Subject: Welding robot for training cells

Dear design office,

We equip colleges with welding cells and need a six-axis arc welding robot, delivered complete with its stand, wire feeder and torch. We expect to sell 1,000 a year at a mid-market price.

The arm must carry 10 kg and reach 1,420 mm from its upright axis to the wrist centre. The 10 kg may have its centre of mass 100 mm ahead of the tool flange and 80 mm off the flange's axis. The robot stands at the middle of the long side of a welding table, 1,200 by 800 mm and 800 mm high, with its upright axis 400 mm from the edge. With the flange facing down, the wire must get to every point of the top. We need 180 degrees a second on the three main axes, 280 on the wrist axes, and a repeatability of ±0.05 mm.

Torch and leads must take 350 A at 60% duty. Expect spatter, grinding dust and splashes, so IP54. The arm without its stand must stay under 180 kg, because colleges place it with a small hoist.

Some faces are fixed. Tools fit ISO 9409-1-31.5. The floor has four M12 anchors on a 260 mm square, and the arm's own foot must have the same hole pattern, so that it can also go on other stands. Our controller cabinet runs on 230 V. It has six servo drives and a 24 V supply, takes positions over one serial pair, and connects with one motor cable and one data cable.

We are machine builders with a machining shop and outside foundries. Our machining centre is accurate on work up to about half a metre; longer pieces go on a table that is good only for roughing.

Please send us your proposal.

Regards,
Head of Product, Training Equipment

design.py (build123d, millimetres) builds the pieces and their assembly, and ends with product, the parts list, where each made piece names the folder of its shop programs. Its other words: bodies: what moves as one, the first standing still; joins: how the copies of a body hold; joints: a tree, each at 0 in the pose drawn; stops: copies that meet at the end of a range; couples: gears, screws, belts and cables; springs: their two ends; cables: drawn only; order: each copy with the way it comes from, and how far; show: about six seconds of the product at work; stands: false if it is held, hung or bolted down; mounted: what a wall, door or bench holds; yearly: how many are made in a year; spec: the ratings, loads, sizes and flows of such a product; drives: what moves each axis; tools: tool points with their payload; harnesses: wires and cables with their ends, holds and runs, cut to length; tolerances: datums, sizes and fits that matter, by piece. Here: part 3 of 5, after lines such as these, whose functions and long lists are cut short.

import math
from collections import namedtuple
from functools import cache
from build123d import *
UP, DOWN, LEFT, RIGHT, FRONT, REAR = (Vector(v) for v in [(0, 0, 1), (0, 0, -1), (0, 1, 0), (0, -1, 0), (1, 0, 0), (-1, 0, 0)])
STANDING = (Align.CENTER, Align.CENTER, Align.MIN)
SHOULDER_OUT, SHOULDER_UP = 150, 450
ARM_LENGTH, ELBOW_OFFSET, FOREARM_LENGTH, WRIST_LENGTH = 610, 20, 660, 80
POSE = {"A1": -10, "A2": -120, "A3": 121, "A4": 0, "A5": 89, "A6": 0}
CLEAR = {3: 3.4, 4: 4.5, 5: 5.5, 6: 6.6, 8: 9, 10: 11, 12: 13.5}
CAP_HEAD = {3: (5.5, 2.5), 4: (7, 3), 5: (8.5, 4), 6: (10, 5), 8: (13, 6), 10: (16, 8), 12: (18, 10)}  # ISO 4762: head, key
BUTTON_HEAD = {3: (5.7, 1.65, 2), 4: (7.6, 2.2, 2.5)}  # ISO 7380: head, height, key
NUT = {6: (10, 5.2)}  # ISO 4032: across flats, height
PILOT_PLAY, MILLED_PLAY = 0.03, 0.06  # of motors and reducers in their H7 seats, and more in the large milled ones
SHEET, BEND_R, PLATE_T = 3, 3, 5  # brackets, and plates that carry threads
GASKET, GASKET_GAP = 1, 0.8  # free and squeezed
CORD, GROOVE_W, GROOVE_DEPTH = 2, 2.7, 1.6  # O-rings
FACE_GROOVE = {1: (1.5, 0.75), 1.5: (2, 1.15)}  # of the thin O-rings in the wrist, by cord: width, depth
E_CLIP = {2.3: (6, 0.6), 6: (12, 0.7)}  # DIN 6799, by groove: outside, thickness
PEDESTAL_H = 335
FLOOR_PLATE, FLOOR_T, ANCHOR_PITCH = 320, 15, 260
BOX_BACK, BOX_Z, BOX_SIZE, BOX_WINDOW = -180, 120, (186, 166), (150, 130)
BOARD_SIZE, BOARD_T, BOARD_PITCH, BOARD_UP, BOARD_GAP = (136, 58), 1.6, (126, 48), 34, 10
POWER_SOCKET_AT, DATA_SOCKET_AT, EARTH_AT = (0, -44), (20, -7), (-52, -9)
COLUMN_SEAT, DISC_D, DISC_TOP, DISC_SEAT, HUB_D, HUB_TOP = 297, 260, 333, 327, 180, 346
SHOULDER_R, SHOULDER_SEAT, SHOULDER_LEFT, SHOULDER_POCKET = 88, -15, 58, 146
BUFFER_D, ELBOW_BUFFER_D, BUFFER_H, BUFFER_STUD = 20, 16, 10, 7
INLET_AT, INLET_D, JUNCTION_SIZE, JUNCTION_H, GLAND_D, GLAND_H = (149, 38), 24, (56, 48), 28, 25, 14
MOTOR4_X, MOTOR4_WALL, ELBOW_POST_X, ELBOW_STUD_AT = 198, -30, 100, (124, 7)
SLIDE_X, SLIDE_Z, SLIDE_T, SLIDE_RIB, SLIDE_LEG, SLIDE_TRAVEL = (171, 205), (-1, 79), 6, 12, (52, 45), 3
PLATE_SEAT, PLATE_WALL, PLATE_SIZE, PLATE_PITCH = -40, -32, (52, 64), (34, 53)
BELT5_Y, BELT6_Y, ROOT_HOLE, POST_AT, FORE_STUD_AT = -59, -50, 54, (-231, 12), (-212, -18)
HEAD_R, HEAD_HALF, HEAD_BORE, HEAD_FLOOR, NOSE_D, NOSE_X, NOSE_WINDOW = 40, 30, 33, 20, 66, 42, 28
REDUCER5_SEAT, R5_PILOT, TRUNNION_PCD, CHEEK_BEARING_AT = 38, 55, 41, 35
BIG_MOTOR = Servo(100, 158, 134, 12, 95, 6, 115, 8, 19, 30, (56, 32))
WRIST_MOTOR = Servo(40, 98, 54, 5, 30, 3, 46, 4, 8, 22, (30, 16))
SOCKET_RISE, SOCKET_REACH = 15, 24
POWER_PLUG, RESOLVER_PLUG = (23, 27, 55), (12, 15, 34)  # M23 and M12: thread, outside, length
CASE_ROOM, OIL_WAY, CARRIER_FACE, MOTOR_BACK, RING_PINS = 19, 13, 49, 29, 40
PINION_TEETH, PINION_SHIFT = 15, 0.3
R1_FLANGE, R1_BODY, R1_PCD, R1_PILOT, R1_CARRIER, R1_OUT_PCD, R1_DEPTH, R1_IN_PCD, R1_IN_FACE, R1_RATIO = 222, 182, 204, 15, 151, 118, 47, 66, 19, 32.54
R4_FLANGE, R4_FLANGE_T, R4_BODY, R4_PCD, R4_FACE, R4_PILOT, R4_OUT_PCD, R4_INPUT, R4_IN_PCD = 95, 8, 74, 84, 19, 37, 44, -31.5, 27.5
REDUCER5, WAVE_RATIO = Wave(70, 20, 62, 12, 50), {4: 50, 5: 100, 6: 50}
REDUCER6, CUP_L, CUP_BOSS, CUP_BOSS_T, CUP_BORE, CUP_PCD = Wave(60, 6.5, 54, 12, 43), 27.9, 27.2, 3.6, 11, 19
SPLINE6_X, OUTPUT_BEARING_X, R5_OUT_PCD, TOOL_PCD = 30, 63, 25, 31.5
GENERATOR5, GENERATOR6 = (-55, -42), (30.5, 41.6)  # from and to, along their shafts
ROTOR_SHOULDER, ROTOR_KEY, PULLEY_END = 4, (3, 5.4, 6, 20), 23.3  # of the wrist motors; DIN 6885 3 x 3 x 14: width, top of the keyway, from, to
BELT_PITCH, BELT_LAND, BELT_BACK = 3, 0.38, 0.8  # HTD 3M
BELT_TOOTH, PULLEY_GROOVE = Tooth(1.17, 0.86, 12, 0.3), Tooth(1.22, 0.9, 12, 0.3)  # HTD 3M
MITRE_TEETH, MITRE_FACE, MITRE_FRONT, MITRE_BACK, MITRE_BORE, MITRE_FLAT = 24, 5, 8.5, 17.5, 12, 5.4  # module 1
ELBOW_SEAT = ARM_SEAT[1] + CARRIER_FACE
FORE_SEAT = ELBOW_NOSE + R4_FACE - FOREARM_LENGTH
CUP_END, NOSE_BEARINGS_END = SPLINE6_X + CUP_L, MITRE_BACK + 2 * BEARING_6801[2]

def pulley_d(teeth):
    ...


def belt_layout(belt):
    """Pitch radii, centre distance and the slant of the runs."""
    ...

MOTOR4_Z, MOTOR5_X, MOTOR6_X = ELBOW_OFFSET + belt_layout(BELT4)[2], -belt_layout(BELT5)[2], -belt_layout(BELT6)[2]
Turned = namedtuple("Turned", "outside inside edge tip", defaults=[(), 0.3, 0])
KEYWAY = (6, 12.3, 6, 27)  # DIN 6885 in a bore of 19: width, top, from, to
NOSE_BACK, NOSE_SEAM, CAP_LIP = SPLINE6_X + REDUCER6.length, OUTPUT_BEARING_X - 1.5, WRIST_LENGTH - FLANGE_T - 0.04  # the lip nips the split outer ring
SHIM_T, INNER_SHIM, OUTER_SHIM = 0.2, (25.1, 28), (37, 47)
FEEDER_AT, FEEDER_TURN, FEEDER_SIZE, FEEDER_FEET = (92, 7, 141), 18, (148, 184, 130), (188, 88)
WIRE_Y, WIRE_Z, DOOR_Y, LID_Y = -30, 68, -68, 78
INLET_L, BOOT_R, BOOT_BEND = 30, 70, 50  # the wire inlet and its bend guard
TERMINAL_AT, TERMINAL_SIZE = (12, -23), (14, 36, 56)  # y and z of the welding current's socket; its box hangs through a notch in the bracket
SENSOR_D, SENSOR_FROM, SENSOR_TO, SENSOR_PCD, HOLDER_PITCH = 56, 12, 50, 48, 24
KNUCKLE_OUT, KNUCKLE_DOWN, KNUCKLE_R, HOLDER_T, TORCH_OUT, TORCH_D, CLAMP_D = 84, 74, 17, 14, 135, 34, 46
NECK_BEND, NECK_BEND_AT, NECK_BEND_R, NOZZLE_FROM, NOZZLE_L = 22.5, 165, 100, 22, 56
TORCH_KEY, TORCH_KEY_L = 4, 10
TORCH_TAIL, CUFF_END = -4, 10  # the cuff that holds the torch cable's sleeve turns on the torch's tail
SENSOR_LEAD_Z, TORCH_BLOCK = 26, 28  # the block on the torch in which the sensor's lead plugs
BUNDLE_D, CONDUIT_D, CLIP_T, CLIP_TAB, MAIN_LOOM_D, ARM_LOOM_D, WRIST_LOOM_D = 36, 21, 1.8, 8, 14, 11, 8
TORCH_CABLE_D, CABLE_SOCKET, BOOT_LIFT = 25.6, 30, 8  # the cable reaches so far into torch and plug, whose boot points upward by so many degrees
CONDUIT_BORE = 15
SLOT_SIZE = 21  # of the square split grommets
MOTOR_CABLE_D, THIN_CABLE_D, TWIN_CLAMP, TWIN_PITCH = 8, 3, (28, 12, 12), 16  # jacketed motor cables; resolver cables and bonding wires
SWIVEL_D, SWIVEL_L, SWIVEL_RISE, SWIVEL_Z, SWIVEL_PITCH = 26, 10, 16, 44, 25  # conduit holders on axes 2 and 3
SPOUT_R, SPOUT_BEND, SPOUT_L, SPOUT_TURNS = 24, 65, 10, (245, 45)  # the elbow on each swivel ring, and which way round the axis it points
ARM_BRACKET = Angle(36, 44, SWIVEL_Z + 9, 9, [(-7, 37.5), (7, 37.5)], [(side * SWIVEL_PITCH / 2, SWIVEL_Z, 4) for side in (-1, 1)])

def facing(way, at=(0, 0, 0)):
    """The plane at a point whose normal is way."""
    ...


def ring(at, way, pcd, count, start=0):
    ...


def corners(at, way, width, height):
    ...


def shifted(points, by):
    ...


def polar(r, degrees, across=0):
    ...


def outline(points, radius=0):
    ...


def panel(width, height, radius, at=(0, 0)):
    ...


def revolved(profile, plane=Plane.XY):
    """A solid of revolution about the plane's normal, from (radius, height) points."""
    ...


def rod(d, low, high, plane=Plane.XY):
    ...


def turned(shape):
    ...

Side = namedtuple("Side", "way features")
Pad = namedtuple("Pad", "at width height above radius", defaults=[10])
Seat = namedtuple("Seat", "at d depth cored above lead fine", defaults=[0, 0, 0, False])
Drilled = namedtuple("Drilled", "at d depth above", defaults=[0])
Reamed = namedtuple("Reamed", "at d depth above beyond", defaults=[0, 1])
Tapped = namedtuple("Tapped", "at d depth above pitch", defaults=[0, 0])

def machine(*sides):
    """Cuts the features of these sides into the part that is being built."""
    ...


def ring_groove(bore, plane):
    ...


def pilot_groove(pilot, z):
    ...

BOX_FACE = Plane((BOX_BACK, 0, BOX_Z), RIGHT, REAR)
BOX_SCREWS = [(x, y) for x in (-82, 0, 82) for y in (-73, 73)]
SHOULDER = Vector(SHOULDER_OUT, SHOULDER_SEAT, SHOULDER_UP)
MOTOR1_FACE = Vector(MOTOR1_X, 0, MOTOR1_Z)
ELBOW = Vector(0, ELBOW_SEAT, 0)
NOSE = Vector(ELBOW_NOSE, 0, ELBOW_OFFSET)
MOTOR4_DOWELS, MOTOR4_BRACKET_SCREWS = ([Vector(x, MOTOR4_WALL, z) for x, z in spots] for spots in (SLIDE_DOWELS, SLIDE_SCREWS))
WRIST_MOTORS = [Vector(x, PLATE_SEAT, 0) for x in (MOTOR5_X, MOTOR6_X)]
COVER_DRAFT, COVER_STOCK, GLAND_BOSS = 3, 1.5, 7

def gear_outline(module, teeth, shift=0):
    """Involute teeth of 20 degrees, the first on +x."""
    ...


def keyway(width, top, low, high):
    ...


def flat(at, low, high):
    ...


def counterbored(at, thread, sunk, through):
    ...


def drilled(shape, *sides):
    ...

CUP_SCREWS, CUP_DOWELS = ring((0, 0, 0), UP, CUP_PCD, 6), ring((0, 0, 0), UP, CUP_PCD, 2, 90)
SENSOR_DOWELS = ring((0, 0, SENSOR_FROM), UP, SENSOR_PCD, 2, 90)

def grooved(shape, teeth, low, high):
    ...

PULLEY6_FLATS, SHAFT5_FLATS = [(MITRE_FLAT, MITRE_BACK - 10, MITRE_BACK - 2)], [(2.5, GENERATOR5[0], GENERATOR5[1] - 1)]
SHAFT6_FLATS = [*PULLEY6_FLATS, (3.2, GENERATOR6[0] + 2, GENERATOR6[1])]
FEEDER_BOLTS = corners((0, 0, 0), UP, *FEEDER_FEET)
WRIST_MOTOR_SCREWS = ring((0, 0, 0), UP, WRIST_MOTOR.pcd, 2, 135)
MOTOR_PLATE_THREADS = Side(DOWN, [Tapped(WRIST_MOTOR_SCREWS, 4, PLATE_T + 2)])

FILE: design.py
def motor_plate_outline():
    with BuildSketch() as plate:
        RectangleRounded(*PLATE_SIZE, 4)
        Circle(WRIST_MOTOR.pilot / 2 + 0.1, mode=Mode.SUBTRACT)
        with GridLocations(*PLATE_PITCH, 2, 2):
            SlotCenterToCenter(4, CLEAR[4], mode=Mode.SUBTRACT)  # to tension the belt
    return plate.face()


def make_motor_plate():
    with BuildPart() as plate:
        extrude(motor_plate_outline(), PLATE_T)
        machine(MOTOR_PLATE_THREADS)
    return plate.part


POWER_SOCKET_SCREWS, DATA_SOCKET_SCREWS = corners((0, 0, 0), UP, 130, 32), corners((0, 0, 0), UP, 22.6, 22.6)  # size 24 B; M23 square flange
BOARD_POSTS = corners((0, BOARD_UP, 0), UP, *BOARD_PITCH)
CONNECTOR_THREADS = Side(DOWN, [Tapped(shifted(POWER_SOCKET_SCREWS, POWER_SOCKET_AT), 4, PLATE_T + 2), Tapped(shifted(DATA_SOCKET_SCREWS, DATA_SOCKET_AT) + BOARD_POSTS, 3, PLATE_T + 2),
                                Tapped([(*EARTH_AT, 0)], 5, PLATE_T + 2)])


def connector_plate_outline():
    with BuildSketch() as plate:
        RectangleRounded(*BOX_SIZE, 6)
        with Locations(*BOX_SCREWS):
            Circle(CLEAR[5] / 2, mode=Mode.SUBTRACT)
        with Locations(POWER_SOCKET_AT):
            RectangleRounded(112, 35, 2, mode=Mode.SUBTRACT)
        with Locations(DATA_SOCKET_AT):
            Circle(10, mode=Mode.SUBTRACT)
    return plate.face()


def make_connector_plate():
    with BuildPart() as plate:
        extrude(connector_plate_outline(), PLATE_T)
        machine(CONNECTOR_THREADS)
    return plate.part


def make_resolver_board():
    with BuildPart() as board:
        with BuildSketch():
            Rectangle(*BOARD_SIZE)
            with GridLocations(*BOARD_PITCH, 2, 2):
                Circle(1.6, mode=Mode.SUBTRACT)
        extrude(amount=BOARD_T)
    return board.part


# ================================================================ bracket of motor 4
MOTOR4_FACE = Plane((MOTOR4_X, 0, MOTOR4_Z), DOWN, FRONT)
SLIDE_LEG_T = SLIDE_X[1] - MOTOR4_X
SLIDE_FRONT = Side(FRONT, [Tapped([MOTOR4_FACE.from_local_coords(p + UP * SLIDE_LEG_T) for p in WRIST_MOTOR_SCREWS], 4, SLIDE_LEG_T + 2)])
SLIDE_REAR = Side(REAR, [Pad([(MOTOR4_X, MOTOR4_WALL + SLIDE_T + 30, sum(SLIDE_Z) / 2)], 60, 104, MOTOR4_X - SLIDE_X[0]), Seat([MOTOR4_FACE.origin], WRIST_MOTOR.pilot, SLIDE_LEG_T + 0.5, 1, lead=0.5)])
SLIDE_SLOTS = [*((at, 5.03) for at in MOTOR4_DOWELS), *((at, CLEAR[5]) for at in MOTOR4_BRACKET_SCREWS)]  # place, width


def slide_outline():
    """Seen along the motor: the leg stands clear above the cable tube, and a rib runs on to the jack screw."""
    (low, high), (reach, height) = SLIDE_Z, SLIDE_LEG
    with BuildSketch() as end:
        add(outline([(0, low), (SLIDE_RIB, low), (SLIDE_RIB, high - height), (reach, high - height), (reach, high), (0, high)]))
        fillet(end.vertices().group_by(Axis.X)[1].sort_by(Axis.Y)[-1], 7)
        fillet(end.vertices().group_by(Axis.X)[-1], 3)
    return facing(FRONT, (SLIDE_X[1], MOTOR4_WALL, 0)) * end.face()


def make_motor_bracket():
    with BuildPart() as slide:
        extrude(slide_outline(), SLIDE_X[1] - SLIDE_X[0], dir=REAR)
        machine(SLIDE_FRONT, SLIDE_REAR)
        with BuildSketch(Plane.XZ.offset(-MOTOR4_WALL)):
            for at, width in SLIDE_SLOTS:
                with Locations((at.X, at.Z)):
                    SlotCenterToCenter(SLIDE_TRAVEL, width, 90)
        extrude(amount=-SLIDE_T, mode=Mode.SUBTRACT)
    return slide.part


# ================================================================ torch holder
KNUCKLE = Vector(KNUCKLE_OUT, HOLDER_T / 2, KNUCKLE_DOWN)
TONGUE_T, WAIST, WAIST_R, EAR_OUT, EAR_HALF, SLIT = 10, 18, 5, TORCH_OUT + 33, 9, 2
# The torch is set within KNUCKLE_SWING each way, where the arm's pin meets the ends of the tongue's slot, and the screw clamps the discs.
KNUCKLE_SWING, PIN_OUT, PIN_D, PIN_SLOT = 10, 11.5, 4, 5
KNUCKLE_PIN = KNUCKLE + REAR * PIN_OUT
KNUCKLE_DISC = Turned([(2 * KNUCKLE_R, 0, 7)], [(CLEAR[8], 0, 3), (15, 3, 7)], 1)
KNUCKLE_FACE = facing(LEFT, KNUCKLE)
EYE_PATH_R = KNUCKLE_R - 0.1 + WAIST_R
WAIST_TURN, SLOT_TURN = math.degrees(math.asin((WAIST / 2 + WAIST_R) / EYE_PATH_R)), KNUCKLE_SWING - math.degrees((PIN_SLOT - PIN_D) / 2 / PIN_OUT)
HOLDER_SCREWS = [Vector(s * HOLDER_PITCH / 2, 0, SENSOR_TO) for s in (1, -1)]
CLAMP_SCREWS = [Vector(EAR_OUT - 6.5, EAR_HALF, KNUCKLE_DOWN + s * 8) for s in (1, -1)]
TORCH_ARM_SIDE = Side(LEFT, [Tapped([KNUCKLE], 8, HOLDER_T + 3), Reamed([KNUCKLE_PIN], PIN_D, 6)])
HOLDER_DOWELS = [Vector(x, 0, SENSOR_TO) for x in (0, 21)]
TORCH_ARM_FOOT = Side(UP, [*counterbored(shifted(HOLDER_SCREWS, UP * 24), 5, 12, 24), Reamed(shifted(HOLDER_DOWELS[:1], UP * 24), 4, 25, 1)])
DOWEL_SLOT = (4.03, 1, 5.5)  # the second dowel only clocks the arm: width, travel, depth
KEY_SLOT = [Vector(TORCH_OUT - TORCH_D / 2 + x, 0, KNUCKLE_DOWN - KNUCKLE_R + TORCH_KEY_L) for x in (3, -1.5)]  # the ends of its floor
TORCH_CLAMP_BORE = Side(UP, [Seat([(TORCH_OUT, 0, KNUCKLE_DOWN + KNUCKLE_R)], TORCH_D, 2 * KNUCKLE_R + 0.5, lead=0.5)])
TORCH_CLAMP_SIDE = Side(LEFT, [Drilled([KNUCKLE + LEFT * TONGUE_T], 8.4, TONGUE_T + 1), Drilled(CLAMP_SCREWS, CLEAR[5], EAR_HALF), Tapped(CLAMP_SCREWS, 5, 2 * EAR_HALF + 2)])

def torch_arm_outline():
    with BuildSketch() as side:
        Polygon((-21, SENSOR_TO), (30, SENSOR_TO), (KNUCKLE_OUT, KNUCKLE_DOWN - WAIST / 2 + 2), (KNUCKLE_OUT, KNUCKLE_DOWN + WAIST / 2), (22, SENSOR_TO + 24), (-21, SENSOR_TO + 24), align=None)
        fillet([v for v in side.vertices() if v.X < KNUCKLE_OUT], 3)
        with Locations((KNUCKLE_OUT, KNUCKLE_DOWN)):
            Circle(KNUCKLE_R)
        fillet([v for v in side.vertices() if KNUCKLE_OUT - KNUCKLE_R < v.X < KNUCKLE_OUT], 8)
    return Plane.XZ.offset(-HOLDER_T / 2) * side.face()


def make_torch_arm():
    with BuildPart() as arm:
        extrude(torch_arm_outline(), HOLDER_T, dir=RIGHT)
        machine(TORCH_ARM_SIDE, TORCH_ARM_FOOT)
        width, travel, depth = DOWEL_SLOT
        with BuildSketch(Plane(HOLDER_DOWELS[1])):
            SlotCenterToCenter(travel, width)
        extrude(amount=depth, mode=Mode.SUBTRACT)
    return arm.part


def torch_clamp_outline():
    with BuildSketch() as plan:
        with Locations((TORCH_OUT, 0)):
            Circle(CLAMP_D / 2)
            Rectangle(EAR_OUT - TORCH_OUT, 2 * EAR_HALF, align=(Align.MIN, Align.CENTER))
        with Locations((KNUCKLE_OUT - KNUCKLE_R, KNUCKLE.Y)):
            Rectangle(TORCH_OUT - KNUCKLE_OUT + KNUCKLE_R, TONGUE_T, align=(Align.MIN, Align.MIN))
        fillet([v for v in plan.vertices() if KNUCKLE_OUT < v.X < TORCH_OUT], 6)
        fillet([v for v in plan.vertices() if TORCH_OUT < v.X < EAR_OUT - 1], 5.5)
    return Plane.XY.offset(KNUCKLE_DOWN + KNUCKLE_R) * plan.face()


TORCH_CLAMP_SPOTS = Side(LEFT, [Seat(CLAMP_SCREWS, 10, 0, 0, 6)])


def make_torch_clamp():
    with BuildPart() as clamp:
        extrude(torch_clamp_outline(), 2 * KNUCKLE_R, dir=DOWN)
        with BuildSketch(KNUCKLE_FACE):  # the tongue's disc, its waist, and the slot for the pin
            SlotArc(Edge.make_circle(EYE_PATH_R, start_angle=WAIST_TURN, end_angle=360 - WAIST_TURN), 2 * WAIST_R)
            for side in (1, -1):
                with Locations(Vector(polar(EYE_PATH_R, side * WAIST_TURN)) + LEFT * side * WAIST_R):
                    Rectangle(2 * WAIST_R, 2 * WAIST_R)
            SlotArc(Edge.make_circle(PIN_OUT, start_angle=180 - SLOT_TURN, end_angle=180 + SLOT_TURN), PIN_SLOT)
        extrude(amount=TONGUE_T, mode=Mode.SUBTRACT)
        with Locations((TORCH_OUT, 0, KNUCKLE_DOWN)):
            Box(CLAMP_D, SLIT, CLAMP_D, align=(Align.MIN, Align.CENTER, Align.CENTER), mode=Mode.SUBTRACT)
        with BuildSketch(Plane((KEY_SLOT[0] + KEY_SLOT[1]) / 2)):
            SlotCenterToCenter((KEY_SLOT[0] - KEY_SLOT[1]).length, TORCH_KEY)
        extrude(amount=-TORCH_KEY_L, mode=Mode.SUBTRACT)
        machine(TORCH_CLAMP_BORE, TORCH_CLAMP_SPOTS, TORCH_CLAMP_SIDE)
    return clamp.part


def make_knuckle_disc():
    return turned(KNUCKLE_DISC)


# ================================================================ bought: servo motors
def motor_stack(m):
    """Where the stator and the brake end, behind the flange."""
    return -round(0.56 * m.length), -round(0.7 * m.length)


def motor_outline(m, fluted=True):
    with BuildSketch() as shape:
        Rectangle(m.side, m.side)
        Circle(m.corner / 2, mode=Mode.INTERSECT)
        with PolarLocations(m.pcd / 2, 4, 45):
            Circle((m.corner - m.pcd) / 2 + 1 if fluted else CLEAR[m.screw] / 2, mode=Mode.SUBTRACT)
    return shape.sketch


def rotor_form(m, play=0):
    """Shaft, magnet drum, brake disc and resolver rotor."""
    stator, brake = motor_stack(m)
    steps = [(m.shaft, 6 - m.length, m.reach), (0.5 * m.side, stator + 8, -m.flange - 4), (0.6 * m.side, brake + 4, brake + 7), (0.32 * m.side, 10 - m.length, 20 - m.length)]
    steps += [(m.shaft + 2, -m.flange, ROTOR_SHOULDER)] * (m is WRIST_MOTOR)
    with BuildPart() as rotor:
        add([rod(d + 2 * play, low - 4 * play, high + 4 * play) for d, low, high in steps])
    return rotor.part


def stator(m):
    with BuildPart() as case:
        extrude(motor_outline(m, False), -m.flange)
        extrude(motor_outline(m), motor_stack(m)[0])
        add(turned(Turned([(m.pilot - PILOT_PLAY, -1, m.pilot_h)], (), 0.5)))
        if m is not WRIST_MOTOR:
            add([pilot_groove(m.pilot, m.pilot_h / 2), rod(40, 3, m.pilot_h)], mode=Mode.SUBTRACT)
        add(rotor_form(m, 0.05), mode=Mode.SUBTRACT)
    return case.part


def brake(m):
    front, back = motor_stack(m)
    with BuildPart() as case:
        extrude(Plane.XY.offset(back) * motor_outline(m), front - back)
        add(rotor_form(m, 0.05), mode=Mode.SUBTRACT)
    return case.part


def motor_sockets(m, aim):
    """The mouths of the power socket and of the resolver socket."""
    if m is WRIST_MOTOR:
        return [facing(aim, aim * 8 + (0, m.side / 2 + 4.5, z - m.length)) for z in m.sockets]
    if aim == UP:
        return [facing(aim, (x, m.side / 2 + SOCKET_RISE, 30 + SOCKET_REACH - m.length)) for x in (14, -14)]
    return [facing(aim, aim * SOCKET_REACH + (0, m.side / 2 + SOCKET_RISE, z - m.length)) for z in m.sockets]


def resolver(m, aim):
    step = round(0.16 * m.length) - m.length
    with BuildPart() as cap:
        with BuildSketch(Plane.XY.offset(step)) as lid:
            Rectangle(0.84 * m.side, 0.84 * m.side)
            chamfer(lid.vertices(), 0.2 * m.side)
        extrude(amount=-m.length - step, taper=4)
        fillet(cap.edges().group_by(Axis.Z)[0], m.side / 20)
        extrude(Plane.XY.offset(step) * motor_outline(m), motor_stack(m)[1] - step)
        if m is WRIST_MOTOR:
            with Locations((0, m.side / 2 + 4.5, 23 - m.length)):
                Box(16, 9, 28)
        else:
            for mouth, d in zip(motor_sockets(m, aim), (POWER_PLUG[0], RESOLVER_PLUG[0])):
                with Locations(mouth.origin - aim * SOCKET_REACH + (0, -2.5, 0)):
                    Box(24, SOCKET_RISE + 10, 24)
                add(rod(d, -SOCKET_REACH, 0, mouth))
        add(rotor_form(m, 0.05), mode=Mode.SUBTRACT)
    return cap.part


ROTOR_END = Side(UP, [Tapped([(0, 0, BIG_MOTOR.reach)], 6, 18)])
WRIST_ROTOR_END = Side(UP, [Tapped([(0, 0, WRIST_MOTOR.reach)], 3, 8)])


def rotor(m):
    with BuildPart() as shaft:
        add(rotor_form(m))
        (width, top, low, high), tapped_end = (ROTOR_KEY, WRIST_ROTOR_END) if m is WRIST_MOTOR else ((*KEYWAY[:2], 8, 26), ROTOR_END)
        add(keyway(width, top - 0.2, low, high))  # its key
        machine(tapped_end)
    return shaft.part


def plug(thread, d, length):
    with BuildPart() as shell:
        add(turned(Turned([(d, -8, 8), (d - 3, 8, length - 12), (d - 5, length - 12, length)], [(thread, -8, 0), (0, 0, length)], 0.6)))
        with BuildSketch(Plane.XY.offset(length - 14)):
            RegularPolygon(d / 2, 6)
        extrude(amount=8)
    return shell.part


# ================================================================ bought: reducers
CASE1_THREADS = Side(UP, [Tapped(ring((0, 0, 0), UP, R1_PCD, 18, 10), 8, 20)])
CARRIER1_THREADS = Side(DOWN, [Tapped(ring((0, 0, -R1_DEPTH), UP, R1_OUT_PCD, 9), 10, 18)])
SUN1_THREADS = Side(UP, [Tapped(ring((0, 0, R1_IN_FACE), UP, R1_IN_PCD, 6), 4, 5.5)])


def make_reducer_1_case():
    with BuildPart() as case:
        add(turned(Turned([(R1_BODY, -43, -20), (R1_FLANGE, -20, 0), (R1_BODY - PILOT_PLAY, 0, R1_PILOT)], [(R1_CARRIER + 0.1, -43, -28), (166.1, -28, -4), (R1_CARRIER + 0.1, -4, R1_PILOT)], 0.6)))
        add(pilot_groove(R1_BODY, R1_PILOT / 2), mode=Mode.SUBTRACT)
        machine(CASE1_THREADS)
    return case.part


def make_reducer_1_carrier():
    discs = [(166, -27.9, -16.5), (150, -16.5, -15.5), (166, -15.5, -4.1)]
    with BuildPart() as carrier:
        add(turned(Turned([(R1_CARRIER - PILOT_PLAY, -R1_DEPTH, -27.9), *discs, (R1_CARRIER, -4.1, 13)], [(48, -R1_DEPTH, -30.1), (66.1, -30.1, -19.9), (60.1, -19.9, 13)], 0.6)))
        add(ring_groove(98, facing(DOWN, (0, 0, -R1_DEPTH))), mode=Mode.SUBTRACT)
        machine(CARRIER1_THREADS)
    return carrier.part


def make_reducer_1_input():
    return drilled(turned(Turned([(66, -30, -20), (60, -20, 13.5), (76, 13.5, R1_IN_FACE), (54, R1_IN_FACE, 26)], [(48, -30, 26)], 0.5)), SUN1_THREADS)


def carrier_threads(size):
    return Side(UP, [Tapped(ring((0, 0, CARRIER_FACE), UP, size.out_pcd, size.out_count), 8, 12)])


def cranks(size):
    return [Rot(0, 0, turn) * Pos((PINION_TEETH + size.teeth) / 2, 0, 0) for turn in (0, 120, 240)]


def cycloidal_case(size):
    bore, back, front = size.carrier + 0.1, -size.sunk, size.stack - size.sunk
    with BuildPart() as case:
        add(turned(Turned([(size.pilot - PILOT_PLAY, -size.pilot_h, 0), (size.flange, 0, size.flange_t), (size.body, size.flange_t, 44)],
                          [(bore, -size.pilot_h, back), (size.discs + 0.1, back, front), (bore, front, 44)], 0.6)))
        add(pilot_groove(size.pilot, 3 - size.pilot_h), mode=Mode.SUBTRACT)
        with PolarLocations(size.pcd / 2, 16, 11.25):
            Cylinder(CLEAR[size.screw] / 2, size.flange_t, align=STANDING, mode=Mode.SUBTRACT)
    return case.part


def cycloidal_carrier(size):
    back, middle, front = (z - size.sunk for z in (0.1, size.stack / 2, size.stack - 0.1))
    discs = [(size.discs, back, middle - 0.5), (size.carrier - 8, middle - 0.5, middle + 0.5), (size.discs, middle + 0.5, front)]
    with BuildPart() as carrier:
        add(turned(Turned([(size.hold, -17, 1 - size.pilot_h), (size.carrier, 1 - size.pilot_h, back), *discs, (size.carrier - PILOT_PLAY, front, CARRIER_FACE)], [(33, -17, CARRIER_FACE)], 0.6)))
        for crank in cranks(size):
            add([crank * rod(size.crank + 0.1, -15.1, 22), crank * rod(size.teeth + 2.2, 21.9, 34.1)], mode=Mode.SUBTRACT)
        add(ring_groove(50, Plane.XY.offset(CARRIER_FACE)), mode=Mode.SUBTRACT)
        with Locations(*carrier_threads(size).features[0].at):
            Hole(4, 12)
    return carrier.part


def crank_gear(size):
    with BuildPart() as crank:
        extrude(Pos(0, 0, 22) * gear_outline(1, size.teeth, -PINION_SHIFT), 12, dir=UP)
        add(rod(size.crank, -15, 22))
    return crank.part


OUTPUT4_THREADS = Side(UP, [Tapped(ring((0, 0, R4_FACE), UP, R4_OUT_PCD, 8, 22.5), 5, 8)])
INPUT4_THREADS = Side(DOWN, [Tapped(ring((0, 0, R4_INPUT), UP, R4_IN_PCD, 6), 3, 4.5)])


def make_reducer_4_housing():
    with BuildPart() as case:
        add(turned(Turned([(R4_BODY - PILOT_PLAY, -25.5, 0), (R4_FLANGE, 0, R4_FLANGE_T), (R4_BODY - PILOT_PLAY, R4_FLANGE_T, R4_FACE - 1)], [(26.1, -25.5, 2), (62.1, 2, R4_FACE - 1)], 0.6)))
        with PolarLocations(R4_PCD / 2, 12, 15):
            Cylinder(CLEAR[3] / 2, R4_FLANGE_T, align=STANDING, mode=Mode.SUBTRACT)
    return case.part


def make_reducer_4_output():
    return drilled(turned(Turned([(62, 2.1, R4_FACE)], [(26.1, 2.1, R4_FACE - 3), (R4_PILOT, R4_FACE - 3, R4_FACE)], 0.4)), OUTPUT4_THREADS)


def make_reducer_4_input():
    return drilled(turned(Turned([(34, R4_INPUT, -25.6), (26, -25.6, 15)], [(21, R4_INPUT, 15)])), INPUT4_THREADS)


OUTPUT5_THREADS = Side(UP, [Tapped(ring((0, 0, REDUCER5_SEAT - HEAD_HALF), UP, R5_OUT_PCD, 8), 4, 7)])


def wave_generator(steps, bore, shaft_flat):
    with BuildPart() as cam:
        add(turned(Turned(steps)))
        add(rod(bore, steps[0][1], steps[-1][2]) - flat(*shaft_flat), mode=Mode.SUBTRACT)
    return cam.part


def make_reducer_5_housing():
    with BuildPart() as case:
        add(turned(Turned([(REDUCER5.d, -REDUCER5.length, 0), (R5_PILOT - PILOT_PLAY, 0, 4)], [(REDUCER5.output + 0.1, -REDUCER5.length, -8), (55.1, -8, -2), (REDUCER5.output + 0.1, -2, 4)], 0.5)))
        with PolarLocations(REDUCER5.pcd / 2, REDUCER5.count):
            Hole(CLEAR[3] / 2)
    return case.part


def make_reducer_5_output():
    face = REDUCER5_SEAT - HEAD_HALF
    return drilled(turned(Turned([(REDUCER5.output, -19, -7.9), (55, -7.9, -2.1), (REDUCER5.output, -2.1, face), (16, face, face + 3)], [(48.1, -19, -3.5), (9, -3.5, face + 3)])), OUTPUT5_THREADS)


def make_reducer_5_generator():
    return wave_generator([(48, *GENERATOR5)], 6, (SHAFT5_FLATS[0][0], GENERATOR5[0], GENERATOR5[1] - 2))


def make_reducer_6_housing():
    """The circular spline."""
    with BuildPart() as spline:
        add(turned(Turned([(REDUCER6.d - 0.02, SPLINE6_X, NOSE_BACK)], [(REDUCER6.output + 0.2, SPLINE6_X, NOSE_BACK)])))
        with PolarLocations(REDUCER6.pcd / 2, REDUCER6.count, 15):
            Cylinder(1.75, NOSE_BACK, align=STANDING, mode=Mode.SUBTRACT)
    return spline.part


def make_reducer_6_output():
    """The flexspline."""
    r, hub, floor, inner = REDUCER6.output / 2, CUP_BOSS / 2, CUP_END - 0.3, CUP_END - CUP_BOSS_T
    with BuildPart() as cup:
        add(revolved([(r - 0.8, SPLINE6_X), (r, SPLINE6_X), (r, NOSE_BACK), (r - 0.3, NOSE_BACK + 0.5), (r - 0.3, floor - 1.8), (r - 2.1, floor), (hub, floor), (hub, CUP_END),
                      (CUP_BORE / 2, CUP_END), (CUP_BORE / 2, inner), (hub, inner), (hub, floor - 0.5), (r - 2.3, floor - 0.5), (r - 0.8, floor - 2)]))
        for spots, d in ((CUP_SCREWS, 3.5), (CUP_DOWELS, 3)):
            with Locations(*spots):
                Cylinder(d / 2, CUP_END, align=STANDING, mode=Mode.SUBTRACT)
    return cup.part


def make_reducer_6_generator():
    """Its hub points into the cup."""
    low, high = GENERATOR6
    return wave_generator([(REDUCER6.output - 1.7, low, low + 6.2), (18.8, low + 6.2, high)], 8, (SHAFT6_FLATS[1][0], low + 3, high))


# ================================================================ bought: belts, pulleys, mitre gears, bearings, seals
def toothed_belt(belt):
    """The small pulley at the origin, the large one on +x."""
    r1, r2, span, slant = belt_layout(belt)
    run, sin, cos = span * math.cos(slant), math.sin(slant), math.cos(slant)
    wrap = r2 * (math.pi - 2 * slant)

    def along(s, h):
        if s < run:
            return (r1 + h) * sin + s * cos, (r1 + h) * cos - s * sin
        if s < run + wrap:
            x, y = polar(r2 + h, math.degrees(math.pi / 2 - slant - (s - run) / r2))
            return span + x, y
        if s < 2 * run + wrap:
            return span + (r2 + h) * sin - (s - run - wrap) * cos, -(r2 + h) * cos - (s - run - wrap) * sin
        return polar(r1 + h, math.degrees(slant - math.pi / 2 - (s - 2 * run - wrap) / r1))

    t = BELT_TOOTH  # half a tooth as (height, across), from the land up: the fillet, the flank, the crown
    shoulder = (t.height - t.radius + polar(t.radius, 90 - t.flank)[0], polar(t.radius, 90 - t.flank)[1])
    root = (t.radius + t.fillet) / math.cos(math.radians(t.flank)) + (t.height - t.radius - t.fillet) * math.tan(math.radians(t.flank))
    half = [*((t.fillet - h, root - u) for h, u in (polar(t.fillet, k * (90 - t.flank) / 2) for k in range(3))), shoulder]
    tooth = [*((h, -u) for h, u in half), (t.height, 0), *half[::-1], (0, BELT_PITCH - root)]
    edges = []
    for k in range(belt.teeth):
        p = [along(((k + 0.5) * BELT_PITCH + u) % (belt.teeth * BELT_PITCH), -BELT_LAND - h) for h, u in tooth]
        edges += [*(Edge.make_three_point_arc(*p[i:i + 3]) for i in (0, 3, 6)), *(Edge.make_line(*p[i:i + 2]) for i in (2, 5, 8))]
    a, b = ((r1 + BELT_BACK) * sin, (r1 + BELT_BACK) * cos), (span + (r2 + BELT_BACK) * sin, (r2 + BELT_BACK) * cos)
    with BuildPart() as band:
        with BuildLine(mode=Mode.PRIVATE) as back:
            Line(a, b)
            ThreePointArc(b, (span + r2 + BELT_BACK, 0), (b[0], -b[1]))
            Line((b[0], -b[1]), (a[0], -a[1]))
            ThreePointArc((a[0], -a[1]), (-r1 - BELT_BACK, 0), a)
        extrude(Pos(0, 0, -belt.width / 2) * Face(back.wire(), [Wire(edges)]), belt.width, dir=UP, clean=False)
    return band.part


PULLEY_HUB, PULLEY_RIM, PULLEY_SEAT = 16, 0.8, PULLEY_END - 1


def motor_pulley(belt, middle):
    """From the motor's face: keyed, and drawn against the shaft's shoulder by the screw in its end."""
    d, low, high = pulley_d(belt.small), middle - belt.width / 2 - 0.5, middle + belt.width / 2 + 0.5
    steps = [(PULLEY_HUB, ROTOR_SHOULDER, low - PULLEY_RIM), (d + 3.5, low - PULLEY_RIM, low), (d, low, high), (d + 3.5, high, high + PULLEY_RIM), (PULLEY_HUB, high + PULLEY_RIM, PULLEY_END)]
    blank = Turned([step for step in steps if step[2] > step[1] + 0.1], [(WRIST_MOTOR.shaft, ROTOR_SHOULDER, PULLEY_SEAT), (12.5, PULLEY_SEAT, PULLEY_END)], 0.2)
    with BuildPart() as pulley:
        add(grooved(turned(blank), belt.small, low, high))
        add(keyway(*ROTOR_KEY[:2], ROTOR_SHOULDER, PULLEY_END), mode=Mode.SUBTRACT)
    return pulley.part


def make_mitre_gear():
    """The apex of the pitch cone at the origin."""
    heel, toe = MITRE_TEETH / math.sqrt(2), MITRE_TEETH / math.sqrt(2) - MITRE_FACE

    def spot(distance, height, across=0):
        k = distance / heel
        return Vector((heel + height) / math.sqrt(2), across, (heel - height) / math.sqrt(2)) * k

    gap = [(-1.25, 0.45), (0, 0.86), (1.2, 1.42)]
    gap += [(h, -w) for h, w in gap[::-1]]
    space = Solid.make_loft([Wire.make_polygon([spot(distance, h, w) for h, w in gap]) for distance in (toe - 1, heel + 1)], True)
    rim = [(p.X, p.Z) for p in (spot(toe, -2), spot(toe, 1), spot(heel, 1), spot(heel, -2.5))]
    with BuildPart() as gear:
        add(revolved([(0, rim[0][1]), *rim, (9, rim[-1][1]), (9, MITRE_BACK - 1), (7.2, MITRE_BACK - 1), (7.2, MITRE_BACK), (0, MITRE_BACK)]))
        add([Rot(0, 0, 360 * k / MITRE_TEETH) * space for k in range(MITRE_TEETH)], mode=Mode.SUBTRACT)
        add([rod(MITRE_BORE, 0, 30) - flat(MITRE_FLAT, 0, MITRE_BACK - 2.5), rod(MITRE_BORE + 0.4, MITRE_BACK - 0.6, 30)], mode=Mode.SUBTRACT)
        split(bisect_by=Plane.XY.offset(MITRE_FRONT))
    return gear.part


def inner_ring(bore, d, width):
    return turned(Turned([(round(bore + 0.32 * (d - bore), 1), 0, width)], [(bore, 0, width)], 0.2))


def outer_ring(bore, d, width):
    return turned(Turned([(d, 0, width)], [(round(bore + 0.32 * (d - bore), 1) + 0.1, 0, width)], 0.3))


def lip_seal(bore, d, width):
    r, outer, wall = bore / 2, d / 2, min((d - bore) / 7, 2)
    lip = [(r + 0.75 * wall, width), (r, 0.3 * width), (r + 0.8 * wall, 0.4), (r + 1.4 * wall, 0.4), (r + 1.4 * wall, width - wall)]
    return revolved([(outer - wall / 4, 0), (outer, 0.4 * wall), (outer, width), *lip, (outer - wall, width - wall), (outer - wall, 0)])


def o_ring(bore, cord=CORD):
    with BuildPart() as seal:
        Torus((bore + cord) / 2, cord / 2)
    return seal.part


def in_face(size):
    """A thin O-ring in its groove in the face z = 0."""
    return Pos(0, 0, size[1] / 2 - FACE_GROOVE[size[1]][1])


IN_GROOVE = Pos(0, 0, CORD / 2 - GROOVE_DEPTH)  # of the face z = 0


# ================================================================ bought: fasteners and fittings
def socketed(profile, top, key, depth):
    with BuildPart() as screw:
        add(revolved(profile))
        with BuildSketch(Plane.XY.offset(top)):
            RegularPolygon(key / 2, 6, major_radius=False)
        extrude(amount=-depth, mode=Mode.SUBTRACT)
    return screw.part


def shank(d, length):
    return [(0, -length), (d / 2 - 0.35, -length), (d / 2, 0.35 - length), (d / 2, 0)]


@cache
def cap_screw(d, length):
    head, key = CAP_HEAD[d]
    return socketed([*shank(d, length), (head / 2, 0), (head / 2, 0.9 * d), (head / 2 - 0.1 * d, d), (0, d)], d, key, 0.55 * d)


@cache
def button_screw(d, length):
    head, high, key = BUTTON_HEAD[d]
    return socketed([*shank(d, length), (head / 2, 0), (head / 2, 0.2 * high), (0.4 * head, 0.65 * high), (0.23 * head, high), (0, high)], high, key, 0.6 * high)


def set_screw(d, length, key):
    return socketed([*shank(d, length), (0, 0)], 0, key, 0.45 * length)


def dowel(d, length):
    return turned(Turned([(d, 0, length)], (), 0.4))


def washer(bore, d, thickness):
    return turned(Turned([(d, 0, thickness)], [(bore, 0, thickness)], 0.1))


def shim(bore, d):
    with BuildPart() as foil:
        with BuildSketch():
            Circle(d / 2)
            Circle(bore / 2, mode=Mode.SUBTRACT)
        extrude(amount=SHIM_T)
    return foil.part


def e_clip(groove):
    d, thickness = E_CLIP[groove]
    with BuildPart() as clip:
        with BuildSketch():
            Circle(d / 2)
            Circle(groove / 2, mode=Mode.SUBTRACT)
            Rectangle(d, 0.85 * groove, align=(Align.MIN, Align.CENTER), mode=Mode.SUBTRACT)
        extrude(amount=thickness)
    return clip.part


def snap_ring(groove, width, gap):
    with BuildPart() as snap:
        with BuildSketch():
            Circle(groove.d / 2)
            Circle(groove.d / 2 - width, mode=Mode.SUBTRACT)
            Rectangle(groove.d, gap, align=(Align.MIN, Align.CENTER), mode=Mode.SUBTRACT)
        extrude(amount=groove.depth - 0.1)
    return snap.part


def stop_buffer(d):
    with BuildPart() as buffer:
        Cylinder(d / 2, BUFFER_H, align=STANDING)
        fillet(buffer.edges().sort_by(Axis.Z)[-1], 1.5)
        add(rod(6, -BUFFER_STUD, 0))
    return buffer.part


def hexagon(across, low, high):
    with BuildPart() as prism:
        with BuildSketch(Plane.XY.offset(low)):
            RegularPolygon(across / 2, 6, major_radius=False)
        extrude(amount=high - low)
    return prism.part


@cache
def nut(d):
    across, high = NUT[d]
    with BuildPart() as blank:
        add(hexagon(across, 0, high))
        add(revolved([(d / 2, 0), (across / 2, 0), (0.6 * across, 0.12 * d), (0.6 * across, high - 0.12 * d), (across / 2, high), (d / 2, high)]), mode=Mode.INTERSECT)
    return blank.part


def make_flange_nut():
    with BuildPart() as blank:
        add([hexagon(8, 0, 5), revolved([(0, 0), (5.9, 0), (5.9, 1), (3.5, 2), (0, 2)])])
        Hole(2.5)
    return blank.part


def standoff(d, across, length, stud):
    with BuildPart() as post:
        add([hexagon(across, 0, length), rod(d, -stud, 0)])
        add(rod(d, length - 2.4 * d, length), mode=Mode.SUBTRACT)
    return post.part


BOARD_STANDOFF, CLIP_STANDOFF, BASE_STANDOFF = (3, 5.5, BOARD_GAP, PLATE_T), (5, 8, 25, 8), (5, 8, 60, 10)


def make_anchor():
    with BuildPart() as anchor:  # what stands above the floor
        add([rod(12, -FLOOR_T, 22), rod(24, 0, 2.5), hexagon(18, 2.5, 13)])
    return anchor.part


def earth_stud(length, collar):
    with BuildPart() as stud:
        add([rod(5, -length, collar + 8), hexagon(8, 0, collar)])
    return stud.part


PLATE_STUD, CASTING_STUD, RING_LUG = (PLATE_T + 8, 4), (7, 9), 1


def p_clip(d):
    """Its screw hole at the origin, the cable along x on the +y side."""
    with BuildPart() as clip:
        with BuildSketch(Plane.YZ):
            with Locations((-6, 0)):
                Rectangle(6 + d / 2 + CLIP_TAB, CLIP_T, align=(Align.MIN, Align.MIN))
            with Locations(clip_centre(d)[1:]):
                Circle(d / 2 + CLIP_T - 0.05)
                Circle(d / 2 - 0.05, mode=Mode.SUBTRACT)
        extrude(amount=6, both=True)
        Cylinder(2.65, 2 * CLIP_T, mode=Mode.SUBTRACT)
    return clip.part


def clip_centre(d):
    return 0, d / 2 + CLIP_TAB, d / 2 + CLIP_T


SLOT_CENTRE = CONDUIT_D / 2 + CLIP_T - GASKET_GAP

# Holes of the grommets, one to each cable: x, y, diameter.
MOTOR_HOLES = {"XM1": (5, 6.5, MOTOR_CABLE_D), "XM2": (-5, 6.5, MOTOR_CABLE_D), **{name: (6.9 - 4.6 * k, 15, THIN_CABLE_D) for k, name in enumerate(("XP1", "XP2", "PE in", "PE out"))}}
BOX_HOLES, LOOM_HOLE = {"XM3": (-4, SLOT_CENTRE, MOTOR_CABLE_D), "XP3": (6, SLOT_CENTRE, THIN_CABLE_D)}, (0, SLOT_CENTRE, ARM_LOOM_D)


def square_grommet(*holes):
    """Standing on y = 0, its waist in a cover's wall behind z = 0."""
    with BuildPart() as grommet:
        for wider, low, high in ((4, -7.5, -4.5), (1.4, -4.5, 0), (4, 0, 3)):
            with BuildSketch(Plane.XY.offset(low)):
                Rectangle(SLOT_SIZE + wider, SLOT_SIZE + wider / 2, align=(Align.CENTER, Align.MIN))
                for x, y, d in holes:
                    with Locations((x, y)):
                        Circle(d / 2, mode=Mode.SUBTRACT)
            extrude(amount=high - low)
    return grommet.part


TWIN_HOLES = {"XM3": (-TWIN_PITCH / 2, MOTOR_CABLE_D), "XP3": (TWIN_PITCH / 2, THIN_CABLE_D)}


def make_twin_clamp():
    with BuildPart() as clamp:
        Box(*TWIN_CLAMP, align=STANDING)
        fillet(clamp.edges().filter_by(Axis.Y).group_by(Axis.Z)[-1], 4)
        add([rod(d - 0.1, -TWIN_CLAMP[1], TWIN_CLAMP[1], facing(LEFT, (x, 0, TWIN_CLAMP[2] / 2))) for x, d in TWIN_HOLES.values()], mode=Mode.SUBTRACT)
        Hole(CLEAR[5] / 2)
    return clamp.part


SWIVEL_THREADS = Side(RIGHT, [Tapped([(x, -SWIVEL_RISE, 0) for x, _, _ in ARM_BRACKET.bolts], 4, 6.2)])


def make_swivel_holder():
    with BuildPart() as holder:
        with BuildSketch() as end:
            Rectangle(ARM_BRACKET.width, SWIVEL_RISE, align=(Align.CENTER, Align.MAX))
            fillet(end.vertices().group_by(Axis.Y)[-1], 2)
            Circle(SWIVEL_D / 2 + 2.2)
            Circle(SWIVEL_D / 2 + 0.1, mode=Mode.SUBTRACT)
        extrude(amount=SWIVEL_L / 2, both=True)
        machine(SWIVEL_THREADS)
    return holder.part


SWIVEL_END = SWIVEL_L / 2 + 2.15
SPOUT = Pos(SPOUT_R, 0, SWIVEL_END) * Rot(0, SPOUT_BEND, 0) * Pos(-SPOUT_R, 0, 0)


def make_swivel_ring():
    """The ring grips the sleeved wires, and the socket on its elbow the conduit."""
    half = SWIVEL_END - 2
    with BuildPart() as swivel:
        add(turned(Turned([(SWIVEL_D + 3, -SWIVEL_END, -half), (SWIVEL_D - 0.1, -half, half), (SWIVEL_D + 3, half, SWIVEL_END)], [(ARM_LOOM_D, -SWIVEL_END, SWIVEL_END)], 0.5)))
        with BuildSketch(Plane.XY.offset(SWIVEL_END)):
            Circle(CONDUIT_D / 2 + 0.5)
            Circle(CONDUIT_BORE / 2, mode=Mode.SUBTRACT)
        revolve(axis=Axis((SPOUT_R, 0, SWIVEL_END), LEFT), revolution_arc=SPOUT_BEND)
        add(SPOUT * turned(Turned([(CONDUIT_D + 4, 0, SPOUT_L)], [(CONDUIT_BORE + 1, 0, 2), (CONDUIT_D - 0.1, 2, SPOUT_L)], 0.5)))
    return swivel.part


def make_conduit_gland():
    with BuildPart() as gland:
        add([turned(Turned([(GLAND_D, -GLAND_BOSS, 0), (27, 0, GLAND_H)], (), 0.8)), hexagon(30, 0, 6)])
        add([rod(CONDUIT_D - 0.1, 0, GLAND_H), rod(GLAND_D - 6, -GLAND_BOSS, 4)], mode=Mode.SUBTRACT)
        add(turned(Turned([(CONDUIT_D + 2, 3, 6)], [(11.5, 3, 6)])))  # sealing insert round the wires
    return gland.part


def make_root_plug():
    ribs = [step for z in (-10, -5) for step in ((ROOT_HOLE + 2, z, z + 2.5), (ROOT_HOLE - 1, z + 2.5, z + 5))]
    return turned(Turned([*ribs, (ROOT_HOLE + 4, 0, 2)], [(ROOT_HOLE - 8, -10, -1), (0, -1, 2)], 0.6))


DRESS_RISE, DRESS_D = 31, 46


def make_dress_clamp():
    with BuildPart() as clamp:
        add([rod(8, -8, 0), hexagon(13, 0, 10)])
        add(facing(FRONT, (0, 0, DRESS_RISE)) * turned(Turned([(DRESS_D, -6, 6)], [(BUNDLE_D, -6, 6)], 0.6)))
    return clamp.part


MODULES = {"a": 4, "b": 4, "c": 4, "d": 8, "e": 8, "f": 12}  # contacts: 40 A for motors 1 to 3, 16 A for motors 4 to 6, and the brakes apart
CONTACTS = {f"{module}{k + 1}": (14.6 * (place - 2.5) + 7 * (k % 2 - 0.5), 56 / count * (k // 2 - count / 4 + 0.5)) for place, (module, count) in enumerate(MODULES.items()) for k in range(count)}


def make_power_socket():
    with BuildPart() as socket:
        extrude(panel(140, 43, 5), 4)
        extrude(panel(120, 43, 4), 28)
        extrude(panel(110, 34, 2), -12)
        extrude(Plane.XY.offset(14) * panel(112, 36, 2), 14, mode=Mode.SUBTRACT)
        for name, at in CONTACTS.items():
            add(rod({4: 4, 8: 2.5, 12: 1.6}[MODULES[name[0]]], 14, 23, Plane(Vector(at))))
        with Locations(*POWER_SOCKET_SCREWS):
            Cylinder(CLEAR[4] / 2, 10, mode=Mode.SUBTRACT)
        add([rod(6, 21, 26, facing(way, (x, 0, 18))) for way in (LEFT, RIGHT) for x in (-40, 40)])  # pegs of the latch
    return socket.part


def make_data_socket():
    with BuildPart() as socket:
        extrude(panel(28, 28, 2.5), 3)
        add(turned(Turned([(19, -10, 0), (21, 0, 8), (23, 8, 20)], [(0, -10, 10), (18, 10, 20)])))
        with Locations(*DATA_SOCKET_SCREWS):
            Cylinder(1.6, 8, mode=Mode.SUBTRACT)
    return socket.part


# ================================================================ bought: wire feeder and torch
FEED_ROLLS = corners((0, WIRE_Y + 6, WIRE_Z), RIGHT, 48, 30)
FEEDER_FRONT, FEED_WALL = FEEDER_SIZE[0] / 2, WIRE_Y + 14
FEED_MOTOR, GAS_VALVE = facing(LEFT, (0, FEED_WALL + 4, WIRE_Z - 20)), facing(LEFT, (52, FEED_WALL + 4, 28))
NIPPLE_D, NIPPLE_L, NIPPLE_DROOP = 12, 16, 55
FEEDER_PORTS = {name: facing(FRONT.rotate(Axis.Y, NIPPLE_DROOP), (FEEDER_FRONT + 3, y, z)) for name, y, z in [("gas", -12, 36), ("coolant", 3, 48), ("return", 18, 38), ("control", 64, 18)]}
COOLANT_PORTS = [(-6, 108), (16, 108)]
BOOT_AXIS = Axis((-FEEDER_FRONT - INLET_L, WIRE_Y, WIRE_Z - BOOT_R), RIGHT)
BOOT_END = Pos(BOOT_AXIS.position) * Rot(0, -BOOT_BEND, 0) * Pos(0, 0, BOOT_R)
DOOR_SCREWS, LID_SCREWS = ([Vector(x, y, z) for x in xs for z in (7, FEEDER_SIZE[2] - 7)] for xs, y in (((-30, 30), DOOR_Y), ((-55, 55), LID_Y)))
DOOR_HOLES, LID_HOLES = Side(RIGHT, counterbored(shifted(DOOR_SCREWS, RIGHT * 24), 3, 10, 24)), Side(LEFT, counterbored(shifted(LID_SCREWS, LEFT * 14), 3, 10, 14))
FEEDER_THREADS = [Side(RIGHT, [Tapped(DOOR_SCREWS, 3, 10)]), Side(LEFT, [Tapped(LID_SCREWS, 3, 10)])]


def feeder_shell():
    with BuildPart() as shell:
        with BuildSketch(Plane.YZ) as front:
            Rectangle(*FEEDER_SIZE[1:], align=(Align.CENTER, Align.MIN))
            chamfer(front.vertices(), 12)
        extrude(amount=FEEDER_FRONT, both=True)
        fillet(shell.edges(), 4)
    return shell.part

def make_feeder_case():
    with BuildPart() as case:
        add(feeder_shell())
        split(bisect_by=Plane.XZ.offset(-DOOR_Y), keep=Keep.BOTTOM)
        split(bisect_by=Plane.XZ.offset(-LID_Y), keep=Keep.TOP)
        extrude(Plane.XZ.offset(-FEED_WALL) * panel(134, 116, 6, (0, FEEDER_SIZE[2] / 2)), 80, mode=Mode.SUBTRACT)
        extrude(Plane.XZ.offset(-FEED_WALL - 4) * panel(138, 108, 6, (0, FEEDER_SIZE[2] / 2)), -100, mode=Mode.SUBTRACT)
        add(rod(24, -4, 0, FEED_MOTOR), mode=Mode.SUBTRACT)
        extrude(GAS_VALVE * panel(24, 24, 3), 20)
        add(rod(22, 20, 48, GAS_VALVE))
        for at in FEEDER_BOLTS:
            extrude(panel(34, 18, 5, (at.X - math.copysign(8, at.X), at.Y)), 5)
            add(rod(CLEAR[6], 0, 5, Plane(at)), mode=Mode.SUBTRACT)
        add(rod(38, FEEDER_FRONT - 2, FEEDER_FRONT + 14, facing(FRONT, (0, WIRE_Y, WIRE_Z))))  # Euro socket
        add([rod(NIPPLE_D, -7, NIPPLE_L, port) for port in FEEDER_PORTS.values()])
        depth, width, height = TERMINAL_SIZE
        extrude(Plane.YZ.offset(FEEDER_FRONT - 1) * panel(width, height, 12, (TERMINAL_AT[0], TERMINAL_AT[1] + (height - width) / 2)), depth + 1)
        inlet = facing(REAR, (-FEEDER_FRONT, WIRE_Y, WIRE_Z))
        add([rod(16, -2, INLET_L, inlet), inlet * Rot(0, 0, 90) * hexagon(17, 10, INLET_L)])  # wire inlet
        revolve(Face(Wire.make_circle(8, inlet.offset(INLET_L))), BOOT_AXIS, BOOT_BEND)
        extrude(Plane.YZ.offset(FEEDER_FRONT - 4) * panel(LID_Y - DOOR_Y - 4, 6, 2, ((LID_Y + DOOR_Y) / 2, FEEDER_SIZE[2] - 3.5)), 14)  # brow over the sockets
        add([rod(12, FEEDER_FRONT - 2, FEEDER_FRONT + 10, facing(FRONT, (0, *at))) for at in COOLANT_PORTS])
        add([rod(9, DOOR_Y, FEED_WALL, facing(LEFT, (at.X, 0, at.Z))) for at in DOOR_SCREWS])
        machine(*FEEDER_THREADS)
    return case.part


def make_feeder_door():
    with BuildPart() as door:
        add(feeder_shell())
        split(bisect_by=Plane.XZ.offset(-DOOR_Y), keep=Keep.TOP)
        extrude(Plane.XZ.offset(-DOOR_Y) * panel(140, 122, 6, (0, FEEDER_SIZE[2] / 2)), 10, mode=Mode.SUBTRACT)
        extrude(Plane.XZ.offset(-DOOR_Y) * panel(140, 104, 6, (0, FEEDER_SIZE[2] / 2)), 21, mode=Mode.SUBTRACT)
        add([rod(9, 0, 12, facing(RIGHT, at)) for at in DOOR_SCREWS])
        with BuildSketch(Plane.XZ.offset(FEEDER_SIZE[1] / 2)):  # frame of the window over the rolls
            add(panel(88, 88, 22, (8, FEEDER_SIZE[2] / 2)))
            add(panel(72, 72, 14, (8, FEEDER_SIZE[2] / 2)), mode=Mode.SUBTRACT)
        extrude(amount=1.5)
        add([rod(6, z, z + 16, Plane((FEEDER_FRONT + 1, DOOR_Y - 3.5, 0))) for z in (21, 45, 69, 93)])  # knuckles of the hinge
        extrude(Plane.YZ.offset(-FEEDER_FRONT) * panel(14, 36, 3, (DOOR_Y - 9, FEEDER_SIZE[2] / 2)), -5)  # latch
        machine(DOOR_HOLES)
    return door.part


def make_feeder_lid():
    with BuildPart() as lid:
        add(feeder_shell())
        split(bisect_by=Plane.XZ.offset(-LID_Y), keep=Keep.BOTTOM)
        extrude(Plane.XZ.offset(-LID_Y) * panel(138, 104, 6, (0, FEEDER_SIZE[2] / 2)), -10, mode=Mode.SUBTRACT)
        machine(LID_HOLES)
    return lid.part


def make_feed_drive():
    wall = Plane.XZ.offset(-FEED_WALL)
    with BuildPart() as plate:
        extrude(wall * panel(116, 92, 8, (0, WIRE_Z - 2)), 8)
        for side in (1, -1):
            extrude(wall * panel(48, 10, 3, (side * 27, WIRE_Z + 37)), 24)  # pressure arm
            extrude(wall * panel(12, 16, 2, (side * 50, WIRE_Z)), 22)  # wire guide
            add(rod(12, WIRE_Z + 6, WIRE_Z + 50, Plane((side * 50, WIRE_Y - 3, 0))))  # pressure screw
        add(rod(34, 0, 11, facing(RIGHT, (0, FEED_WALL, WIRE_Z - 38))))  # drive gear
        roll = turned(Turned([(14, -1, 0.5), (29.6, 0.5, 5.4), (28.8, 5.4, 6.6), (29.6, 6.6, 12), (16, 12, 18)]))
        add([facing(RIGHT, at) * roll for at in FEED_ROLLS])
        add(FEED_MOTOR * turned(Turned([(24, -7, 0), (64, 0, 24), (56, 24, 78), (40, 78, 92)], (), 2)))  # pilot, gearbox, motor, encoder
    return plate.part


SENSOR_SCREWS = ring((0, 0, SENSOR_TO), UP, SENSOR_PCD, 4, 22.5)
SENSOR_HOLES = Side(UP, [*counterbored(SENSOR_SCREWS, 4, 22, SENSOR_TO - SENSOR_FROM), Tapped(HOLDER_SCREWS, 5, 10), Reamed(HOLDER_DOWELS, 4, 5)])


def make_collision_sensor():
    with BuildPart() as sensor:
        add(turned(Turned([(SENSOR_D + 2, SENSOR_FROM, 40), (SENSOR_D - 2, 40, 42), (SENSOR_D + 2, 42, SENSOR_TO)], (), 0.6)))
        add(rod(5, SENSOR_D / 2, SENSOR_D / 2 + 7, facing((-0.4, -1, 0), UP * SENSOR_LEAD_Z)))  # its lamp
        machine(SENSOR_HOLES, Side(DOWN, [Reamed(SENSOR_DOWELS, 4, 6)]))
    return sensor.part


EURO_BOOT = Pos(0, 0, 62) * Rot(-BOOT_LIFT, 0, 0)


def make_euro_plug():
    with BuildPart() as shell:
        add(turned(Turned([(48, 0, 30), (38, 30, 60)], [(38, 0, 12), (0, 12, 60)], 1.5)))
        add(EURO_BOOT * turned(Turned([(33, -7, CABLE_SOCKET)], [(0, -7, 0), (TORCH_CABLE_D, 0, CABLE_SOCKET)], 1.5)))
        with PolarLocations(26, 10):
            Cylinder(4, 30, align=STANDING, mode=Mode.SUBTRACT)
        extrude(Plane.XZ * panel(14, 18, 3, (0, 42)), -38)  # block for the signal cores
    return shell.part


TAIL_D, TAIL_BEAD = 30, (33, 3, 7)


def make_torch_body():
    with BuildPart() as body:
        add(turned(Turned([(TORCH_D + 3, CUFF_END + 0.2, KNUCKLE_DOWN - KNUCKLE_R), (TORCH_D, KNUCKLE_DOWN - KNUCKLE_R, 92), (30, 92, 110)], (), 1)))
        add([rod(TAIL_D, TORCH_TAIL, CUFF_END + 1), rod(*TAIL_BEAD)])
        with Locations((-TORCH_D / 2, 0, KNUCKLE_DOWN - KNUCKLE_R - 1)):
            Box(2.8, TORCH_KEY - 0.02, TORCH_KEY_L, align=STANDING)
        extrude(Plane.YZ * panel(18, 34, 3, (0, SENSOR_LEAD_Z + 4)), -TORCH_BLOCK)
        add(rod(TORCH_CABLE_D, TORCH_TAIL, TORCH_TAIL + CABLE_SOCKET), mode=Mode.SUBTRACT)
    return body.part


def make_torch_cuff():
    bead, low, high = TAIL_BEAD
    inside = [(TAIL_D + 0.2, TORCH_TAIL, low - 0.1), (bead + 0.2, low - 0.1, high + 0.1), (TAIL_D + 0.2, high + 0.1, CUFF_END)]
    return turned(Turned([(TORCH_D + 3, TORCH_TAIL, CUFF_END)], inside, 0.4))


def make_torch_neck():
    with BuildPart() as neck:
        add(turned(Turned([(39, 93, 120), (23, 120, 138), (18, 138, 151)], [(30, 93, 110), (0, 110, 151)], 1.5)))
        with Locations((0, 0, 93)):
            with PolarLocations(22, 8):
                Cylinder(4, 27, align=STANDING, mode=Mode.SUBTRACT)
        with BuildSketch(Plane.XY.offset(NECK_BEND_AT)):
            Circle(7)
        revolve(axis=Axis((-NECK_BEND_R, 0, NECK_BEND_AT), RIGHT), revolution_arc=NECK_BEND)
        add([rod(14, 150, NECK_BEND_AT), rod(14, -NOZZLE_FROM, 10, Plane(NOZZLE))])
        add(NOZZLE * turned(Turned([(18, -20, -13), (16, -13, -9), (18, -9, -1)], (), 0.8)))  # insulating rings
        add(rod(8, 0, 10, Plane(NOZZLE)), mode=Mode.SUBTRACT)
    return neck.part


NOZZLE = Pos(-NECK_BEND_R, 0, NECK_BEND_AT) * Rot(0, -NECK_BEND, 0) * Pos(NECK_BEND_R, 0, NOZZLE_FROM)


def make_gas_nozzle():
    return revolved([(7, 0), (9, 0), (9, 30), (7, NOZZLE_L), (6, NOZZLE_L), (7, 30)])


def make_contact_tip():
    return revolved([(0.6, 2), (4, 2), (4, 10), (5, 10), (5, 26), (3.5, 28), (3.5, 48), (2, NOZZLE_L - 1), (0.6, NOZZLE_L - 1)])


PEDESTAL = Rot(0, 0, -90 - POSE["A1"])
F0 = PEDESTAL * Pos(0, 0, PEDESTAL_H)
F1 = F0 * Rot(0, 0, POSE["A1"])
F2 = F1 * Pos(SHOULDER_OUT, 0, SHOULDER_UP) * Rot(0, POSE["A2"], 0)
F3 = F2 * Pos(ARM_LENGTH, 0, 0) * Rot(0, POSE["A3"], 0)
F4 = F3 * Pos(FOREARM_LENGTH, 0, ELBOW_OFFSET) * Rot(POSE["A4"], 0, 0)
F5 = F4 * Rot(0, POSE["A5"], 0)
F6 = F5 * Plane((WRIST_LENGTH, 0, 0), UP, FRONT).location * Rot(0, 0, POSE["A6"])  # z out of the flange, x toward the torch


def on(frame, way, at=(0, 0, 0), turn=0):
    return frame * facing(way, at).location * Rot(0, 0, turn)


def each(frame, way, points, lift=0):
    return [on(frame, way, Vector(p) + way * lift) for p in points]


def clip_on(frame, way, hole, toward):
    """A P-clip on the face that looks along way, its cable toward one side of the screw."""
    return frame * Plane(hole, Vector(toward).cross(way), way).location


PLATE = F0 * BOX_FACE.offset(GASKET_GAP).location
BOARD = on(PLATE, DOWN, (0, BOARD_UP, -BOARD_GAP))
CASE1, CARRIER1 = F1 * Pos(0, 0, COLUMN_SEAT), F0 * Pos(0, 0, COLUMN_SEAT)
CASE2, CARRIER2 = on(F1, RIGHT, SHOULDER), on(F2, RIGHT, (0, SHOULDER_SEAT, 0), 15)
CASE3, CARRIER3 = on(F3, RIGHT, ELBOW), on(F2, RIGHT, (ARM_LENGTH, ELBOW_SEAT, 0))
CASE4, OUTPUT4 = on(F3, FRONT, NOSE), on(F4, FRONT, (FORE_SEAT - R4_FACE, 0, 0))
CASE5, OUTPUT5 = on(F4, RIGHT, (0, REDUCER5_SEAT, 0)), on(F5, RIGHT, (0, REDUCER5_SEAT, 0))
CASE6, OUTPUT6 = on(F5, FRONT, turn=90), F6 * Pos(0, 0, -WRIST_LENGTH)
MOTOR = {1: on(F1, DOWN, MOTOR1_FACE, 180), 2: CASE2 * Pos(0, 0, -MOTOR_BACK) * Rot(0, 0, 180), 3: CASE3 * Pos(0, 0, -MOTOR_BACK),
         4: F3 * MOTOR4_FACE.location, 5: on(F4, RIGHT, WRIST_MOTORS[0], 180), 6: on(F4, RIGHT, WRIST_MOTORS[1])}
